**Background**

A server maker needs a hot-swap tray that carries one 3.5-inch SATA or SAS drive into a rack server's front bay. Technicians change drives from the aisle with the server running, one-handed and without tools. It needs 200,000 trays a year.

**Goals**

- Seat and unseat the drive with 20 N of hand force at most. The connector takes 60 N over its last 4 mm.
- Stay shut under vibration. Release by thumb at 8 N or less, then give a fingertip at least 10 mm of room.
- Bear a 50 N pull on the released grip without yielding.
- Show the backplane's two lamps at the front, clearly told apart.
- Weigh 60 g or less empty.
- Cost US$2.50 or less, assembled.

**Constraints**

- Drive: SFF-8301, 101.6 x 147 x 26.1 mm, 0.8 kg, 10 W. It brings four 6-32 x 6 mm flat-head side screws, which may enter it by 3.56 mm.
- Bay: 108.1 mm between side walls, 34 mm high, drive's base 5 mm above the floor. Side tracks run back from 140 mm ahead of the backplane. They start 6 mm above the floor and are 18.8 mm high on the left, 21 mm on the right.
- Backplane: 3.5 mm behind the seated drive. Its lamps are 0.4 mm tall, 52 mm left of the drive's centreline, 6 and 15.5 mm above its base.
- Catch: a fixed bar flush with the right wall, 1 mm wide, 2 mm deep, 3 mm high from the floor. Its rear face is 154.4 mm ahead of the backplane. The wall is recessed 5 mm around it.
- Shut, the tray stands at most 14 mm ahead of the drive and leaves 40% of the bay's front open for air.
- Air reaches 60 °C. Plastic parts over 4 g meet UL 94 V-0.
- The maker moulds and presses small parts. Its moulds can have side slides but no lifters. Assembly is by hand.

## Design

Depths run from the tray's front face, heights from its underside.

## What the bay and the hand ask for

1. **Loads.** The connector's 60 N against a 20 N hand needs a gain of at least 3:1. The released grip bears 50 N. The drive weighs 8 N.
2. **Fixed places.** The catch's rear face lies 3.9 mm ahead of the seated drive, so the means of drawing the tray in must sit in the shallow front.

## Letting the drive be the floor

3. **Two rails and a low front bar, open behind.** Screwed between the rails, the drive stiffens them. A 0.8 mm steel floor of 102 x 150 mm would weigh 96 g. A 1.5 mm plastic floor adds 26 g to the 44 g tray, which makes 70 g. Both break the 60 g limit.
4. **Rail sizes.** The rails stand 102 mm apart, 0.4 mm more than the drive, and the screws close the gap. They are 3 mm thick on the left and 2.7 mm on the right: 107.7 mm overall, with 0.4 mm of side play. The 6 mm screws enter 3.0 and 3.3 mm. A 2.5 mm right rail would let them in by 3.5 mm, and moulding tolerances could use up the 0.06 mm left. Countersinks keep their heads out of the tracks.
5. **Material.** PC-ABS V-0 meets the fire rule and keeps most of its stiffness at 60 °C.
6. **Track play.** Bows on the rail edges rise 0.8 mm. The left rail measures 19.1 mm over them in an 18.8 mm track, the right 21.5 mm in 21 mm. Slits turn the lower bows, and the right rail's upper ones, into springs about 1.1 mm thick. At 0.3 mm deflection the stress is about 12 x 2,300 x 0.3 x 1.1 / 19² = 25 MPa.

## Turning 20 N into 60 N

7. **A lever across the front, on an upright pivot.** A plain handle needs the full 60 N. A full-width flap hinged at its lower edge may cover only 60% of 34 mm, about 20 mm. Even with an arm of only 5 mm to the catch, it gains 4:1 at its very edge and needs 15 N, and it blocks all of the front that may be blocked. The sideways lever reaches 73.8 mm from its pivot, yet the front is only 15.5 mm high.
8. **A forked claw.** Its rear tooth pulls on the catch to draw the tray in. Its front finger pushes on the catch to back it out. Where the connector starts to grip, the lever stands at about 27°: 60 / cos 27° x 9.1 mm = 0.61 N·m, or 8.8 N at 70 mm. Nearly shut, the connector asks 60 x 9.0 / 70 = 7.7 N, and the latch and lever spring about 2 N more. The finger meets the catch after 18°, and by 50° it has moved the tray 5 mm.
9. **Steel channel.** The lever is 1 mm quarter-hard stainless 304, folded round the bar. A 50 N pull at 65 mm, lever open, bends the section 16 mm from the pivot with 50 x cos 50° x 49 mm = 1.57 N·m. Taking both flanges at the shallower one's 4.9 mm depth, the modulus is 11.8 mm³ and the stress 133 MPa, against a yield of 515 MPa. A PC-ABS channel with 2 mm walls would see about 73 MPa, above its yield of about 55 MPa.
10. **A tail to stop it.** The pull's 2.1 N·m must end in plastic. The web's end, about 4 mm from the pivot, would press with 500 N alone. A tail on the lower flange therefore meets a stop behind the bar, 10.7 mm from the pivot: 195 N over 7.6 x 1 mm, or 26 MPa.
11. **Springing out.** A torsion spring round the pivot rivet, wound 75° when shut, throws the lever out to 18°.

## Locking the lever against vibration

12. **A sliding latch with its own spring.** A flexible finger standing forward in the 8 mm deep front would strain 1.5 x 1.2 x 1.5 / 8² = 4.2% at each opening, too much for PC-ABS in repeated use. An acetal slider moves 2.5 mm sideways instead.
13. **Square behind, ramped in front.** The slider's tooth overlaps the head of a stud in the lever by 1.5 mm. The faces are square to the pull, so a pull cannot wedge the slider aside. On closing, the head pushes the slider away by its 60° ramp.
14. **Thumb force.** The coil's rate is 70,000 x 0.35⁴ / (8 x 3.15³ x 6) = 0.70 N/mm. It is compressed 2.7 mm at rest and 5.2 mm when pressed: 1.9 and 3.6 N.

## Bringing two lamps past the drive

15. **Light pipes, not front lamps.** Lamps at the front would need another contact that mates at every swap. Two clear polycarbonate bars, 1.6 x 2.1 mm, lie in grooves in the left rail, and their ends stop 1 mm short of the lamps.
16. **One piece.** Separate bars would isolate the light better but need more handling and fixing. The cost target decides for one moulding with three cross-links. Elsewhere 1.0 to 1.4 mm of black rail separates the parallel runs.

## Moulding inner faces without lifters

17. **The frame leans 13° in its mould.** Grooves and reliefs face inwards, so a straight side slide would hit the opposite rail. Leaning, each slide shifts 102 x tan 13° = 23.5 mm in height on its way across, more than the 21.5 mm of the taller rail. The lean also drafts the side faces.

## Making, at 200,000 a year

- **Frame:** one moulding with five slides. Bar and block are cored from below. The pivot is drilled through both knuckles at once.
- **Lever:** progressive die, then tumbled. Inside bend radius 1 mm, with a relief where the lower bend ends at the claw.
- **Stud and rivet:** stainless 304, headed from wire, with shoulders that take the setting force.
- **Latch:** acetal moulding, with a slide for its barbs.
- **Light pipe:** polished two-plate mould, gated away from the end faces.
- **Springs:** stainless 301 wire, coiled to order.
- **Label:** die-cut polyester.
- **Screws:** they come with the drive.

## Assembly

1. Feed the light pipe's noses into the front windows, swing it into the rail and heat-stake its two pegs.
2. Put the coil on the slider, tip both in spring first and snap the slider home.
3. Lay the torsion spring in the hinge pocket.
4. Spin the stud into the lever.
5. Hook the stud behind the latch, swing the lever over the bar, push the rivet up from below and spin its end.
6. Stick on the label, cycle the latch and try the tray in a gauge bay.

## Check against the brief

- **Hand force, 20 N:** about 10 N before friction, and much the same in unseating, where the finger's arm is also about 9 mm. Not yet shown as met: the drag of the sprung bows in the tracks must be worked out and added.
- **Connector travel, 4 mm:** met, 5 mm.
- **Thumb force, 8 N:** met, about 4 N.
- **Finger room, 10 mm:** met, about 13 mm behind the flanges near the free end.
- **One hand, no tools:** met for the swap, as the thumb frees the lever and it springs out to the same hand. Only the drive's screws need a driver, with the tray out.
- **Staying shut under vibration:** to be tested.
- **50 N on the released grip:** met for the lever channel and the stop face. The plastic knuckles, estimated below 40 MPa, the lever's tail and the rivet are to be tested. So is the same tug on a latched lever.
- **Lamps told apart:** to be tested; the cross-links can leak light. If they do, separate bars must replace the one moulding.
- **Empty mass, 60 g:** met, 44 g.
- **Cost, US$2.50:** not costed; pieces and assembly must be priced before release. The floorless frame, one-piece light pipe, snapped and staked joints and the drive's own screws serve it.
- **Drive and bay fit:** met at nominal sizes. The loaded tray is 30.1 mm high in a 34 mm bay.
- **Screw entry, 3.56 mm:** 3.3 mm on the right at nominal sizes. Whether the 0.26 mm left covers the tolerances of rail, countersink and screw isn't shown; they must be added up first.
- **14 mm ahead of the drive:** met, 11.3 mm at the claw.
- **40% open front:** met, about 53%.
- **UL 94 V-0 over 4 g:** met if the frame's grade is rated V-0 at 1 mm; no other plastic part is that heavy.
- **60 °C:** to be tested, chiefly for slackening of the bows.
- **Volume and tooling:** tooling met, with slides and no lifters. For 200,000 a year, moulding and hand-assembly times are still to be worked out.

One hazard and one trade-off remain. Without a drive the rails are springy, and a few newtons sideways on their tips may make them yield. This stays open: the rails need stiffer roots, or the buyer must be asked whether empty trays can travel with a brace between the tips. At 30.1 mm loaded, the tray cannot be stacked three high in a 2U server.

design.py (build123d, millimetres) builds the pieces and their assembly, and ends with product, the parts list, where each made piece names the folder of its shop programs. Its other words: bodies: what moves as one, the first standing still; joins: how the copies of a body hold; joints: a tree, each at 0 in the pose drawn; after: joints that move first; holds_by: the pair that keeps a setting, or hand, or load; flexible: thin and springy; stops: copies that meet at the end of a range; springs: their two ends; order: each copy with the way it comes from, and how far; show: about six seconds of the product at work; stands: false if it is held, hung or bolted down; mounted: what a wall, door or bench holds; set: formed after fitting; part_of: the larger machine; carries: the load of its use; yearly: how many are made in a year; spec: the ratings, loads, sizes and flows of such a product; turn: leaves its place by turning; tools: tool points with their payload.

FILE: design.py
"""Hot-swap tray for a 3.5-inch drive. Origin: middle of the drive, front face, underside."""
from math import asin, degrees, radians, tan

from build123d import *


# Drive seat, SFF-8301
BAY_W = 102
DRIVE_BASE = 4
HOLE_Z = DRIVE_BASE + 6.35
SCREW_Y, SCREW_PITCH = 25.8, 101.6   # the longest drive, at its hole tolerances, clears the bar
SCREW_D = 4                   # 6-32 UNC x 6, which comes with the drive and enters it by 3 on the left, 3.3 on the right
SCREW_HEAD_D = 7.1            # ASME B18.6.3 flat head, 100 degrees, in the outer faces
SPARE_Y, SPARE_D = (19.5, 46.5), 2.7

# The frame leans in its mould, so that the slide for each rail's inner face passes the other rail
LEAN, DRAFT = 13, 0.6
SLOPE, TAPER = tan(radians(LEAN)), tan(radians(DRAFT))

# Front bar
SHEET = 1                                            # the lever's, which lies round the bar
WALL, GAP, CORNER_R = 2.2, 0.2, 0.8
LEFT, RIGHT = -54, 53.7
FRONT_H, FRONT_D = 15.5, 8
MID = FRONT_H / 2
BLOCK_X, BLOCK_R, BLOCK_CUT = -28.5, 0.8, 2          # latch block: right end, front edges, cut corner
GATE_Z = (1.9, 3.6)                                  # land for the gate on that corner
POST_X, POST_Y, POST_Z = 50.3, 0.5, 4                # hinge post: left, front and lower face
PIVOT_X, PIVOT_Y = 45.9, 4.7
KNUCKLE_R = FRONT_D - PIVOT_Y
BAR_Y, BAR_Z = PIVOT_Y - KNUCKLE_R, SHEET + GAP
BAR_H = FRONT_H - 2 * BAR_Z
BAR_CHAMFER = 0.7                                    # runs on round the knuckle and clears the lever's bends
STOP_LAND = 1.2                                      # beside the heel's stop, under the post
BAR_WALL, RIB, POCKETS = 2.1, 1.4, 5                 # coring from below, between two whole walls
CATCH_X, CATCH_H, POCKET_Y = -16.7, 9.6, 6.8         # pocket for the catch stud
HINGE_X, HINGE_H = 32.5, 5.7                         # pocket for the lever spring, open up to the post
CORED_X, NOOK_X, NOOK_Z = -42.8, -49.2, 12.5         # the block's hollow, and the nook in which the pipes swing in

# Stop for the open lever's tail, behind the bar and under the drive; from the pivot
STOP = [(-6, 5.5), (-13.5, 6.8)]
STOP_FOOT, STOP_H = -21, DRIVE_BASE - 2 * GAP

# Rails: corners are (y, z) or (y, z, radius)
RAIL_Z, LEFT_TOP, RIGHT_TOP = 5.5, 23, 25.4
RAIL_L = 158                  # 2.1 past the drive, 1.4 short of the backplane behind an SFF-8482 receptacle of standard height
LEFT_RAIL = [(FRONT_D, GATE_Z[1]), (16, RAIL_Z, 5), (RAIL_L - 8, RAIL_Z, 5), (RAIL_L, 7, 0.5), (RAIL_L, 22, 0.5),
             (RAIL_L - 10, LEFT_TOP, 5), (12.5, LEFT_TOP, 4), (8.7, FRONT_H, 1), (FRONT_D, FRONT_H)]
TIP_BEVEL = [(LEFT, RAIL_L - 8, LEFT_TOP), (LEFT, RAIL_L, 20.5), (LEFT + 2, RAIL_L, 22)]   # leads the left rail into its track
RIGHT_RAIL = [(POST_Y, POST_Z), (FRONT_D, POST_Z), (14, RAIL_Z, 5), (147, RAIL_Z, 2), (154, 9, 2), (154, 16, 2),
              (151, 18.5, 1), (142, 18.5, 0.5), (142, RIGHT_TOP, 0.8), (124.5, RIGHT_TOP, 0.5), (124.5, 23, 0.5),
              (118.5, RIGHT_TOP, 2), (12.2, RIGHT_TOP, 3), (8.4, FRONT_H, 0.6), (POST_Y, FRONT_H)]
RELIEF_DEPTH = 1              # two shallow reliefs in the right rail's inner face
RELIEFS = [[(56.7, 0), (67.3, 0), (67, 22.5), (57, 22.5)],
           [(131.2, 0), (145.2, 0), (145, 9), (140.2, 14), (140, 22.5), (131.5, 22.5)]]
WINDOW_AT, WINDOW = (81.7, 21.4), (8.8, 2.4)
EYE_AT, EYE_D = (121, 21.8), 1.5
BOW_Y, BOW_L, BOW_RISE = (45, 107), 22, 0.8          # bowed beams that bear in the bay's tracks
BEAM, SLIT, SLIT_L, NUB_L = 1.1, 1.1, 19, 5

# Light pipe, in blind grooves of the left rail
PIPE_X, PIPE_T, PIPE_W, PIPE_R, PIPE_PLAY = -52.75, 1.6, 2.1, 6, 0.15
NOSE_Y, NOSE_Z, RUN_Z, TAIL_Z = 0.1, (5.95, 11.15), (15.7, 19.5), 10
RISE_Y = 9.5                  # both bars run straight through the block, then rise at 45 degrees
RISES = [[(NOSE_Y, low), (RISE_Y, low), (RISE_Y + high - low, high)] for low, high in zip(NOSE_Z, RUN_Z)]
PIPES = [[*RISES[0], (128, RUN_Z[0]), (RAIL_L - 5, TAIL_Z), (RAIL_L, TAIL_Z)], [*RISES[1], (RAIL_L, RUN_Z[1])]]
GROOVE_X, GROOVE_W = PIPE_X - 0.1, PIPE_W + 2 * PIPE_PLAY
BRIDGE_Y, BRIDGE_W, BRIDGE_Z = 22, 2.6, sum(RUN_Z) / 2
TIE_Y, TAB_TOP = (52, 102), 21.5
PEG_D, PEG_HOLE_D, STAKE_D = 1.5, 1.7, 2.8           # pegs, heat-staked flush into the rail's outer face
LAMP_W, LAMP_WALL = 2, 1.5

# Lever, x from the pivot: corners are (x, y) or (x, y, radius)
BEND_R = SHEET
FOLD = SHEET + BEND_R
LEVER_L, HEEL, EAR_X, SWING = 73.8, 1, 3.6, 50
OVERTRAVEL = degrees((BAR_Y - SHEET) / LEVER_L)      # past latched, until the web meets the bar
TOP_FLANGE = [(-LEVER_L, FOLD), (-LEVER_L, 7.3, 5), (-63, 7.3, 3), (-60, 4.9, 3), (-16, 4.9, 3), (-13, FRONT_D, 3),
              (EAR_X, FRONT_D, KNUCKLE_R), (EAR_X, 2.6, 1.6), (HEEL, FOLD)]
# The tail's edge lies on the frame's stop when the lever is open, and takes the pull on the handle
TAIL_EDGE = [Vector(p).rotate(Axis.Z, -SWING) + (0, PIVOT_Y) for p in STOP]
TAIL_ROOT, TAIL_TIP = (tuple(TAIL_EDGE[0] + k * (TAIL_EDGE[1] - TAIL_EDGE[0]))[:2] for k in (-0.25, 1))
TAIL = [(-5, FRONT_D - 0.4, 4), (-2, 10.3, 3), (*TAIL_ROOT, 1), (*TAIL_TIP, 0.5), (4, TAIL_TIP[1], 4), (7.3, 15, 4), (7.3, 9.8, 3)]
# The claw forks round the bay's catch, a bar 1 x 2 that stands 0.2 off the rail, from y = 3 to 5. The finger meets it after
# 18 degrees and then backs the tray out by 5; the tooth draws the tray in, and lies inside the rail's face when open
SLOT_X, SLOT_Y = HEEL + 1.3, FOLD + 0.6              # relief at the end of the bend
CLAW = [(11, 6.7, 0.6), (11.4, 5, 0.6), (6.5, 5, 1.2), (6.5, 0.7, 2), (11, -1, 0.5), (10.3, -2.4, 0.5),
        (SLOT_X, -1.9, 2.5), (SLOT_X, SLOT_Y, 0.6), (HEEL, SLOT_Y, 0.55)]
LOW_FLANGE = [*TOP_FLANGE[:2], *TAIL, *CLAW, (HEEL, FOLD)]
LABEL_X, LABEL, LABEL_R, LABEL_T = -5.8, (13.2, 11.2), 0.8, 0.1

# Catch stud: its end is spun flush into the lever's face, and shows as a ring
RING_X, RING_D, RING_CONE = -69.2, 6.7, 120
STUD_END_D, STUD_D, STUD_HEAD_D, STUD_HEAD_T, CATCH_Y = 4.2, 5.2, 9, 0.9, 5.3

# Pivot rivet: its end is spun into the upper ear against a shoulder, so that the ears keep their play
EAR_SINK_D, EAR_CONE = 3.4, 90
RIVET_END_D, RIVET_D = 2, 2.6
SUNK, PLAY = 0.05, 0.1                               # both pins: their ends below the sheet, and the play in its holes

# Latch, x from the pad's right edge
LATCH_X, TRAVEL = BLOCK_X - GAP, 2.5
PAD_L, PAD_H, PAD_BOW, PAD_FRONT, PAD_BACK = 10.6, 10.4, 2.6, -0.7, 1.5
DISH_X, DISH_H, DISH_BOW, DISH_DEPTH = -6.9, 8.4, 2, 0.7
CRESCENT, CRESCENT_W, CRESCENT_DEPTH = [(-7.5, -3.6), (-8.8, 0), (-7.5, 3.6)], 1.5, 0.5
RECESS_Y = PAD_BACK + 0.1
RECESS_H = PAD_H + 1                                                 # the stub of the pad's gate slides clear
TOOTH_X, TOOTH_H, TOOTH_TIP, RAMP = 2.4, 3.5, 0.5, 60
SEAT_X, SPIGOT_D, SPIGOT_L = -2.8, 2.6, 1.8                          # for the spring
TROUGH_X, TROUGH_H, TROUGH_Y = -39, 3.9, CATCH_Y + 0.1               # the tooth slides on its floor and cannot tip
TROUGH_BACK = 6.6
LEG_X, LEG_W, LEG_Z, BARB = -2, 5.5, 3.1, 0.7
LEG_ROOT, LEG_TIP = 1.35, 0.9                                        # the tips clear the slots while the barbs pass
BARB_Y = TROUGH_BACK + GAP
LEG_SLOT_X = LATCH_X + LEG_X - LEG_W - TRAVEL - GAP, LATCH_X + LEG_X + 0.05   # its right wall stops the legs
LEG_SLOT_Z = LEG_Z - GAP, 5

# Springs
COIL_D, COIL_WIRE, COIL_TURNS, COIL_FREE, COIL_Y = 3.5, 0.35, 6, 10.2, 3.45
COIL_L = LATCH_X + SEAT_X - TROUGH_X
WIRE, WIND_R, WIND_PITCH, WIND_TURNS, WIND_LEG, PRELOAD = 0.6, 1.8, 0.7, 6, 10, 75
SPLAY = round(degrees(asin((PIVOT_Y - WIND_R - SHEET - WIRE / 2) / WIND_LEG)), 1)   # the front leg leans out to the lever's web
WIND = 360 * WIND_TURNS + 180 - SPLAY
WIND_H = WIND_PITCH * WIND / 360

LOW = (Align.MIN, Align.MIN)


def rounded(corners):
    """A polygon, its corners rounded where they have a radius."""
    with BuildSketch() as shape:
        Polygon(*[c[:2] for c in corners], align=None)
        for x, y, radius in (c for c in corners if len(c) == 3):
            fillet(shape.vertices().sort_by_distance((x, y, 0))[0], radius)
    return shape.sketch


def span(x0, x1, height, middle=MID, radius=0):
    """A rectangle from x0 to x1."""
    face = Face.make_rect(x1 - x0, height)
    return Pos((x0 + x1) / 2, middle) * (face.fillet_2d(radius, face.vertices()) if radius else face)


def band(points, radius, width):
    """A strip of even width along a line with round bends."""
    with BuildSketch() as strip:
        with BuildLine():
            FilletPolyline(*points, radius=radius)
        trace(line_width=width)
    return strip.sketch


def thumb_shape(tip, end, height, bow):
    """The pad's outline: square at x = end, bowed out to x = tip."""
    with BuildSketch() as shape:
        with BuildLine():
            Polyline((tip + bow, height / 2), (end, height / 2), (end, -height / 2), (tip + bow, -height / 2))
            ThreePointArc((tip + bow, -height / 2), (tip, 0), (tip + bow, height / 2))
        make_face()
        fillet(shape.vertices().group_by(Axis.X)[0], height / 4)
    return shape.sketch


def rail_side(corners, top, slit_edges):
    """A rail seen from the side, with its bows, slits and holes."""
    with BuildSketch() as side:
        add(rounded(corners))
        for y in BOW_Y:
            for z, out in ((RAIL_Z, -1), (top, 1)):
                with BuildLine():
                    arc = SagittaArc((y - BOW_L / 2, z), (y + BOW_L / 2, z), out * BOW_RISE)
                    Line(arc @ 0, arc @ 1)
                make_face()
                if z in slit_edges:
                    path = [(-SLIT_L / 2, 0.1), (-NUB_L / 2, BOW_RISE), (0, 0.1), (NUB_L / 2, BOW_RISE), (SLIT_L / 2, 0.1)]
                    add(band([(y + u, z + out * (v - BEAM - SLIT / 2)) for u, v in path], 2, SLIT), mode=Mode.SUBTRACT)
        with Locations([(y, HOLE_Z) for y in SPARE_Y]):
            Circle(SPARE_D / 2, mode=Mode.SUBTRACT)
    return side.sketch


def pipe_outline(play=0):
    """The two bars seen from the side, with their bridge and ties."""
    with BuildSketch() as outline:
        add([band(path, PIPE_R, PIPE_W + 2 * play) for path in PIPES])
        for y, top in ((BRIDGE_Y, RUN_Z[1]), *((y, TAB_TOP + play) for y in TIE_Y)):
            with Locations((y, RUN_Z[0] - play)):
                Rectangle(BRIDGE_W + 2 * play, top - RUN_Z[0] + play, align=(Align.CENTER, Align.MIN))
    return outline.sketch


def pipe_grooves():
    """Blind grooves in the left rail's inner face; their upper walls slope with the slide that forms them"""
    with BuildPart() as grooves:
        with BuildSketch(Plane.YZ.offset(GROOVE_X)) as floor:
            add(pipe_outline(PIPE_PLAY))
            add(span(0, FRONT_D, 2 * FRONT_H), mode=Mode.SUBTRACT)
        extrude(amount=LAMP_W)
        extrude(floor.sketch, amount=LAMP_W, dir=(1, 0, SLOPE))
    return grooves.part


def reliefs():
    with BuildPart() as cut:
        with BuildSketch(Plane.YZ.offset(BAY_W / 2)):
            add([rounded(relief) for relief in RELIEFS])
        extrude(amount=RELIEF_DEPTH)
    return cut.part


def coring(x0, x1, y0, y1, top, plumb=False, radius=0):
    """A pocket from below that leans with the mould; its left wall may be plumb."""
    lean, draft = top * SLOPE, top * TAPER
    with BuildPart() as pocket:
        with BuildSketch(Plane.XY.offset(top)):
            add(span(x0, x1, y1 - y0, (y0 + y1) / 2, radius))
        with BuildSketch():
            add(span(x0 if plumb else x0 + lean - draft, x1 + lean + draft, y1 - y0 + 2 * draft, (y0 + y1) / 2, radius))
        loft(ruled=True)
    return pocket.part


def block_coring():
    """The latch block's hollow, the nook beside the pipes, and the ledge for the barbs"""
    return [coring(-BAY_W / 2, CORED_X, WALL + GAP, FRONT_D - WALL, NOOK_Z, plumb=True),
            coring(-BAY_W / 2, NOOK_X, LAMP_WALL, FRONT_D + 1, NOOK_Z, plumb=True),
            coring(*LEG_SLOT_X, TROUGH_BACK, FRONT_D + 1, MID + LEG_Z, plumb=True)]


def make_frame(drilled=True):
    pivot = Vector(PIVOT_X, PIVOT_Y)
    with BuildPart() as frame:
        # Latch block; the top of its right end leans with the mould
        with BuildSketch(Plane.XZ):
            Polygon((LEFT + BLOCK_CUT, 0), (BLOCK_X, 0), (BLOCK_X, BAR_Z + BAR_H), (BLOCK_X - 0.3, FRONT_H), (LEFT, FRONT_H),
                    (LEFT, GATE_Z[1]), (LEFT + (GATE_Z[1] - GATE_Z[0]) * SLOPE, GATE_Z[0]), align=None)
        extrude(amount=-FRONT_D)
        fillet(frame.edges().filter_by(Axis.X).group_by(Axis.Y)[0], BLOCK_R)

        # Bar, knuckle and hinge post; the open lever's heel lands flat on the slanted face, as its tail meets the stop
        slant = Vector(HEEL, -KNUCKLE_R + 1).rotate(Axis.Z, SWING) + pivot
        stop_y = slant.Y - (POST_X - slant.X) / tan(radians(SWING))
        with BuildSketch(Plane.XY.offset(BAR_Z)):
            Polygon((BLOCK_X, BAR_Y), (PIVOT_X, BAR_Y), pivot, slant, (POST_X, stop_y), (POST_X + STOP_LAND, stop_y),
                    (POST_X + STOP_LAND, FRONT_D), (BLOCK_X, FRONT_D), align=None)
        extrude(amount=BAR_H)
        with BuildSketch(Plane.YZ.offset(BLOCK_X)):
            with Locations((BAR_Y, BAR_Z), (BAR_Y, BAR_Z + BAR_H)):
                RegularPolygon(BAR_CHAMFER, 4)
        extrude(amount=PIVOT_X - BLOCK_X, mode=Mode.SUBTRACT)
        with BuildSketch(Plane.YZ.offset(PIVOT_X)) as knuckle:
            add(span(BAR_Y, PIVOT_Y, BAR_H))
            chamfer(knuckle.vertices().group_by(Axis.X)[0], BAR_CHAMFER)
        revolve(axis=Axis(pivot, (0, 0, 1)), revolution_arc=90)
        with BuildSketch(Plane.XY.offset(POST_Z)):
            with Locations((POST_X, POST_Y)):
                Rectangle(RIGHT - POST_X, FRONT_D - POST_Y, align=LOW)
        extrude(amount=FRONT_H - POST_Z)
        with BuildSketch(Plane.YZ):  # draft on the rear face
            Polygon((FRONT_D, 0), (FRONT_D, FRONT_H), (FRONT_D - FRONT_H * TAPER, FRONT_H), align=None)
        extrude(amount=BAY_W / 2, both=True, mode=Mode.SUBTRACT)

        # Stop for the tail; above the tail it runs on as a gusset behind the knuckle
        for x, y, z in ((STOP[0][0] - 0.5, KNUCKLE_R, 0), (KNUCKLE_R, KNUCKLE_R - GAP, BAR_Z)):
            with BuildSketch(Plane.XY.offset(z)):
                with Locations(pivot):
                    Polygon((STOP_FOOT, KNUCKLE_R + 1), (STOP_FOOT, y), (x, y), *STOP, align=None)
            extrude(amount=STOP_H - z)

        # Rails
        with BuildSketch(Plane.YZ.offset(LEFT)):
            add(rail_side(LEFT_RAIL, LEFT_TOP, [RAIL_Z]))
        extrude(amount=-BAY_W / 2 - LEFT)
        split(bisect_by=Plane(Face(Wire.make_polygon(TIP_BEVEL))))
        with BuildSketch(Plane.YZ.offset(RIGHT)):
            add(rail_side(RIGHT_RAIL, RIGHT_TOP, [RAIL_Z, RIGHT_TOP]))
            with Locations(WINDOW_AT):
                RectangleRounded(*WINDOW, 0.5, mode=Mode.SUBTRACT)
            with Locations(EYE_AT):
                Circle(EYE_D / 2, mode=Mode.SUBTRACT)
        extrude(amount=BAY_W / 2 - RIGHT)
        add(reliefs(), mode=Mode.SUBTRACT)
        with Locations([Plane((x, SCREW_Y + k * SCREW_PITCH, HOLE_Z), z_dir=(x, 0, 0)) for x in (LEFT, RIGHT) for k in (0, 1)]):
            CounterSinkHole(SCREW_D / 2, SCREW_HEAD_D / 2, 4, 100)

        # Seat of the light pipe: grooves, peg holes, and the windows, which run on through the block
        add(pipe_grooves(), mode=Mode.SUBTRACT)
        with Locations([Plane((LEFT, y, BRIDGE_Z), z_dir=(-1, 0, 0)) for y in TIE_Y]):
            CounterSinkHole(PEG_HOLE_D / 2, STAKE_D / 2, 2, 90)
        with BuildSketch(Plane.XZ):
            add([span(GROOVE_X, GROOVE_X + LAMP_W, GROOVE_W, z) for z in NOSE_Z])
        extrude(amount=-FRONT_D, mode=Mode.SUBTRACT)

        # Recess for the pad, trough for its spring and slots for its legs
        with BuildSketch(Plane.XZ):
            with Locations((LATCH_X, MID)):
                add(thumb_shape(-PAD_L - TRAVEL, GAP, RECESS_H, PAD_BOW))
        extrude(amount=-RECESS_Y, mode=Mode.SUBTRACT)
        with BuildSketch(Plane.XZ.offset(-BAR_Y)):
            add(span(TROUGH_X, BLOCK_X + 1, TROUGH_H))
        extrude(amount=BAR_Y - TROUGH_Y, taper=DRAFT, mode=Mode.SUBTRACT)
        with BuildSketch(Plane.XZ.offset(-RECESS_Y)):
            add([span(*LEG_SLOT_X, LEG_SLOT_Z[1] - LEG_SLOT_Z[0], MID + way * sum(LEG_SLOT_Z) / 2) for way in (-1, 1)])
        extrude(amount=RECESS_Y - FRONT_D, taper=DRAFT, mode=Mode.SUBTRACT)
        add(block_coring(), mode=Mode.SUBTRACT)

        # Pockets in the bar
        pitch = (HINGE_X - RIB - BAR_WALL - CATCH_X) / POCKETS
        add([coring(CATCH_X + k * pitch + RIB, CATCH_X + (k + 1) * pitch, BAR_Y + BAR_WALL, FRONT_D - BAR_WALL, BAR_Z + BAR_H - WALL,
                    plumb=k == 0, radius=CORNER_R) for k in range(POCKETS)], mode=Mode.SUBTRACT)
        with BuildSketch(Plane.XZ.offset(-BAR_Y)):
            add(span(BLOCK_X, CATCH_X, CATCH_H, MID, STUD_HEAD_D / 2))
            add(span(HINGE_X, POST_X, HINGE_H, MID, CORNER_R))
        extrude(amount=BAR_Y - POCKET_Y, taper=DRAFT, mode=Mode.SUBTRACT)
        if drilled:  # after moulding, through both knuckles at once
            with Locations((PIVOT_X, PIVOT_Y, FRONT_H)):
                Hole((RIVET_D + PLAY) / 2)
    return frame.part


def make_lever():
    with BuildPart() as lever:
        # Web with its two bends
        with BuildSketch(Plane.YZ.offset(-LEVER_L)):
            with Locations((MID, MID)):
                RectangleRounded(FRONT_H, FRONT_H, FOLD)
                RectangleRounded(FRONT_H - 2 * SHEET, FRONT_H - 2 * SHEET, BEND_R, mode=Mode.SUBTRACT)
            Rectangle(FOLD, FRONT_H, align=LOW, mode=Mode.INTERSECT)
        extrude(amount=LEVER_L + HEEL)
        for z, corners in ((0, LOW_FLANGE), (FRONT_H - SHEET, TOP_FLANGE)):
            with BuildSketch(Plane.XY.offset(z)):
                add(rounded(corners))
            extrude(amount=SHEET)

        # Seats of the catch stud and the rivet
        for at, out, pin, sink, cone in (((RING_X, 0, MID), (0, -1, 0), STUD_END_D, RING_D, RING_CONE),
                                         ((0, PIVOT_Y, FRONT_H), (0, 0, 1), RIVET_END_D, EAR_SINK_D, EAR_CONE),
                                         ((0, PIVOT_Y, 0), (0, 0, -1), RIVET_D, EAR_SINK_D, EAR_CONE)):
            with Locations(Plane(at, z_dir=out)):
                CounterSinkHole((pin + PLAY) / 2, sink / 2, SHEET, cone)
    return lever.part


def turned(profile):
    with BuildPart() as pin:
        with BuildSketch(Plane.XZ):
            Polygon(*profile, align=None)
        revolve(axis=Axis.Z)
    return pin.part


def sunk_end(pin, sink, cone):
    """(r, z) of a pin's end that fills a countersink whose mouth is at z = 0, from the axis to the shank."""
    rim = sink / 2 - 2 * PLAY
    depth = lambda r: (sink / 2 - r) / tan(radians(cone / 2))
    return [(0, SUNK), (rim, SUNK), (rim, depth(rim)), (pin / 2, depth(pin / 2))]


def stud_body():
    """(r, z) from the shoulder to the head, whose far rim rides down the latch's ramp."""
    r, head, top = STUD_D / 2, STUD_HEAD_D / 2, CATCH_Y + STUD_HEAD_T
    return [(STUD_END_D / 2, SHEET), (r, SHEET), (r, CATCH_Y - GAP), (r + GAP, CATCH_Y), (head, CATCH_Y), (head, top - 0.3), (head - 0.3, top), (0, top)]


def make_catch_stud():
    return turned(sunk_end(STUD_END_D, RING_D, RING_CONE) + stud_body())


def rivet_body():
    """(r, z) from the shoulder to the countersunk head; z runs down from the upper ear."""
    head = [(r, FRONT_H - z) for r, z in reversed(sunk_end(RIVET_D, EAR_SINK_D, EAR_CONE))]
    return [(RIVET_END_D / 2, SHEET), (RIVET_D / 2, SHEET), *head]

def make_pivot_rivet():
    return turned(sunk_end(RIVET_END_D, EAR_SINK_D, EAR_CONE) + rivet_body())


def make_latch():
    with BuildPart() as latch:
        # Thumb pad: a dish and a crescent leave two ridges
        face = Plane.XZ.offset(-PAD_FRONT)
        with BuildSketch(face) as pad:
            add(thumb_shape(-PAD_L, 0, PAD_H, PAD_BOW))
            fillet(pad.vertices().group_by(Axis.X)[-1], 0.6)
        extrude(amount=PAD_FRONT - PAD_BACK)
        fillet(latch.faces().sort_by(Axis.Y)[0].edges(), 0.4)
        with BuildSketch(face):
            add(thumb_shape(DISH_X, 2, DISH_H, DISH_BOW))
        extrude(amount=-DISH_DEPTH, taper=45, mode=Mode.SUBTRACT)
        with BuildSketch(face):
            SlotArc(Edge.make_three_point_arc(*CRESCENT), CRESCENT_W)
        extrude(amount=-CRESCENT_DEPTH, taper=35, mode=Mode.SUBTRACT)

        # Spring seat with its spigot, and tooth, ramped in front and square behind
        ramp = CATCH_Y - TOOTH_TIP - PAD_BACK
        with BuildSketch():
            Polygon((SEAT_X, PAD_BACK), (TOOTH_X - ramp / tan(radians(RAMP)), PAD_BACK), (TOOTH_X, PAD_BACK + ramp),
                    (TOOTH_X, CATCH_Y), (SEAT_X, CATCH_Y), align=None)
        extrude(amount=TOOTH_H / 2, both=True)
        with BuildSketch(Plane.YZ.offset(SEAT_X)):
            with Locations((COIL_Y, 0)):
                Circle(SPIGOT_D / 2)
        extrude(amount=-SPIGOT_L, taper=5)

        # Two barbed legs hook behind the trough
        with BuildSketch(Plane.YZ.offset(LEG_X)):
            Polygon((PAD_BACK, LEG_Z), (BARB_Y, LEG_Z), (BARB_Y, LEG_Z - BARB), (BARB_Y + GAP, LEG_Z - BARB),
                    (FRONT_D - GAP, LEG_Z + 0.1), (FRONT_D - GAP, LEG_Z + LEG_TIP), (PAD_BACK, LEG_Z + LEG_ROOT), align=None)
            mirror(about=Plane.XZ)
        extrude(amount=-LEG_W)
    return latch.part


def make_light_pipe(blank_peg=0):
    """As staked; with blank_peg, as moulded, with straight pegs of that length."""
    with BuildPart() as pipe:
        with BuildSketch(Plane.YZ):
            add(pipe_outline())
        extrude(amount=PIPE_T)
        with BuildSketch(Plane.YZ):
            with Locations([(y, BRIDGE_Z) for y in TIE_Y]):
                Circle(PEG_D / 2)
        extrude(amount=-blank_peg or LEFT - PIPE_X)
        if not blank_peg:
            with Locations([Plane((LEFT - PIPE_X, y, BRIDGE_Z), z_dir=(1, 0, 0)) for y in TIE_Y]):
                Cone(STAKE_D / 2, PEG_D / 2, (STAKE_D - PEG_D) / 2, align=(Align.CENTER, Align.CENTER, Align.MIN))
    return pipe.part


def spring_path():
    """Rear leg, coils and front leg of the lever spring, about the pivot."""
    with BuildLine() as path:
        Line((-WIND_LEG, WIND_R, 0), (0, WIND_R, 0))
        coils = Rot(180, 0, -90) * Edge.make_helix(WIND_PITCH, WIND_H, WIND_R)
        add(coils)
        Line(coils @ 1, coils @ 1 + Vector(-WIND_LEG, 0).rotate(Axis.Z, SPLAY))
    return path.wire()


def make_lever_spring():
    with BuildPart() as spring:
        with BuildSketch(Plane((-WIND_LEG, WIND_R, 0), z_dir=(1, 0, 0))):
            Circle(WIRE / 2)
        sweep(path=spring_path(), is_frenet=True)
    return spring.part


def make_latch_spring():
    # The coil's envelope, as fitted
    with BuildPart() as spring:
        with BuildSketch():
            Circle(COIL_D / 2)
            Circle(COIL_D / 2 - COIL_WIRE, mode=Mode.SUBTRACT)
        extrude(amount=COIL_L)
    return spring.part


def make_label():
    with BuildPart() as label:
        with BuildSketch():
            RectangleRounded(*LABEL, LABEL_R)
        extrude(amount=LABEL_T)
    return label.part


if __name__ == "__main__":
    assembly = Compound(children=[
        Location() * make_frame(),  # Frame-1
        Location((PIPE_X, 0, 0)) * make_light_pipe(),  # Light pipe-1
        Location((TROUGH_X, COIL_Y, MID), (0, 90, 0)) * make_latch_spring(),  # Latch spring-1
        Location((LATCH_X, 0, MID)) * make_latch(),  # Latch-1
        Location((PIVOT_X, PIVOT_Y, MID + WIND_H / 2)) * make_lever_spring(),  # Lever spring-1
        Location((PIVOT_X, 0, 0)) * make_lever(),  # Lever-1
        Location((PIVOT_X + RING_X, 0, MID), (-90, 0, 0)) * make_catch_stud(),  # Catch stud-1
        Location((PIVOT_X, PIVOT_Y, FRONT_H), (180, 0, 0)) * make_pivot_rivet(),  # Pivot rivet-1
        Location((PIVOT_X + LABEL_X, 0, MID), (90, 0, 0)) * make_label(),  # Label-1
    ])

LIFT = 12  # the light pipe swings in about its noses
product = {
    "name": "Hot-swap tray for a 3.5-inch drive",
    "yearly": 200000,
    "pieces": {
        "Frame": {"folder": "frame", "material": "PC-ABS V0", "finish": "#1c1d20 plastic"},
        "Light pipe": {"folder": "light_pipe", "material": "PC V0", "finish": "clear", "set": True},
        "Latch spring": {"folder": "latch_spring", "material": "stainless spring steel 301", "finish": "stainless steel"},
        "Latch": {"folder": "latch", "material": "acetal (POM)", "finish": "#e0452c plastic"},
        "Lever spring": {"folder": "lever_spring", "material": "stainless spring steel 301", "finish": "stainless steel", "flexible": True},
        # The lever's strip is quarter-hard (ASTM A666, yield 515 MPa)
        "Lever": {"folder": "lever", "material": "stainless steel 304", "finish": "stainless steel"},
        "Catch stud": {"folder": "catch_stud", "material": "stainless steel 304", "finish": "stainless steel", "set": True},
        "Pivot rivet": {"folder": "pivot_rivet", "material": "stainless steel 304", "finish": "stainless steel", "set": True},
        "Label": {"folder": "label", "material": "PET", "finish": "white plastic"},
    },
    "bodies": {"frame": ["Frame-1"], "latch": ["Latch-1"], "lever": ["Lever-1", "Catch stud-1", "Pivot rivet-1", "Label-1"]},
    "joins": [["Light pipe-1", "Frame-1", "stake"],  # its two pegs, by heat
              ["Catch stud-1", "Lever-1", "stake"],
              ["Pivot rivet-1", "Lever-1", "stake"],  # it turns in the frame
              ["Label-1", "Lever-1", "glue"],  # self-adhesive
              ["Latch-1", "Frame-1", "snap"]],  # its barbs keep it in, but it is free to slide
    "joints": [
        {"name": "latch", "type": "slide", "on": "frame", "moves": "latch", "at": [LATCH_X, COIL_Y, MID], "axis": [-1, 0, 0], "range": [0, TRAVEL]},
        {"name": "lever", "type": "hinge", "on": "frame", "moves": "lever", "at": [PIVOT_X, PIVOT_Y, MID], "axis": [0, 0, 1], "range": [-OVERTRAVEL, SWING],
         "after": {"latch": TRAVEL}, "holds_by": ["Latch-1", "Catch stud-1"]},
    ],
    "stops": [{"joint": "latch", "at": at, "between": ["Latch-1", "Frame-1"]} for at in (0, TRAVEL)]
           + [{"joint": "lever", "at": at, "between": ["Lever-1", "Frame-1"]} for at in (-OVERTRAVEL, SWING)],
    "springs": [
        {"copy": "Latch spring-1", "from": ["frame", [TROUGH_X, COIL_Y, MID]], "to": ["latch", [LATCH_X + SEAT_X, COIL_Y, MID]]},
        {"copy": "Lever spring-1", "from": ["frame", [PIVOT_X - WIND_LEG, PIVOT_Y + WIND_R, MID + WIND_H / 2]],
         "to": ["lever", [PIVOT_X - WIND_LEG, SHEET + WIRE / 2, MID - WIND_H / 2]]},
    ],
    "order": [
        {"put": ["Frame-1"]},
        {"put": ["Light pipe-1"], "turn": {"at": [PIPE_X, LAMP_WALL / 3, MID], "axis": [0, 0, -1], "angle": LIFT},
         "path": [[10 * tan(radians(LIFT)), 10, 0], [0, 0, 30]]},
        {"group": "slider", "steps": [{"put": ["Latch-1"]}, {"put": ["Latch spring-1"], "from": [-1, 0, 0], "travel": 10}]},
        {"put": ["@slider"], "from": [0, -1, 0], "travel": 12},  # it is tipped in, spring first, which shortens the spring
        {"put": ["Lever spring-1"], "from": [0, -1, 0], "travel": 10},  # it goes in unwound, and the lever winds it up
        {"group": "handle", "steps": [{"put": ["Lever-1"]}, {"put": ["Catch stud-1"], "from": [0, 1, 0], "travel": 10}]},
        {"put": ["@handle"], "turn": {"at": [LATCH_X + TOOTH_X, SHEET / 2, MID], "axis": [0, 0, -1], "angle": 6},
         "path": [[1.2, -0.12, 0], [0, -20, 0]]},
        {"put": ["Pivot rivet-1"], "from": [0, 0, -1], "travel": 20},  # its stepped end finds the bores and the coil
        {"put": ["Label-1"], "from": [0, -1, 0], "travel": 5},
    ],
    # On closing no thumb moves the latch: the stud's head pushes it aside by its ramp
    "show": [{"move": {"latch": TRAVEL}, "seconds": 1}, {"move": {"lever": SWING}, "seconds": 1}, {"move": {"latch": 0}, "seconds": 0.7},
             {"move": {"lever": 5}, "seconds": 1.8}, {"move": {"latch": TRAVEL}, "seconds": 0.4}, {"move": {"lever": 0}, "seconds": 0.5},
             {"move": {"latch": 0}, "seconds": 0.4}],
    "stands": False, "part_of": "server",
    "mounted": ["Frame-1"],  # not bolted: its rails slide in the bay's tracks, and the claw keeps it there
    "carries": [{"on": ["Frame-1"], "newtons": 8}],  # the drive, which hangs on its four screws and braces the rails
    "spec": {
        "mates": [["Frame-1", "drive 3.5 bay"]],
        "swap": {"pull": [0, -1, 0], "grip": "Lever-1", "release": "latch", "tools": False},  # the freed lever springs out to be gripped
        "air": {"in": [0, -1, 0], "watts": 10, "rise": 15},  # the drive's heat, carried off by the server's fans
        "grams": 44,
        "loads": [{"joint": "lever", "newtons": 50}, {"joint": "lever", "newton_metres": 0.6}],  # a hand; the connector's 60 N on the claw
    },
}
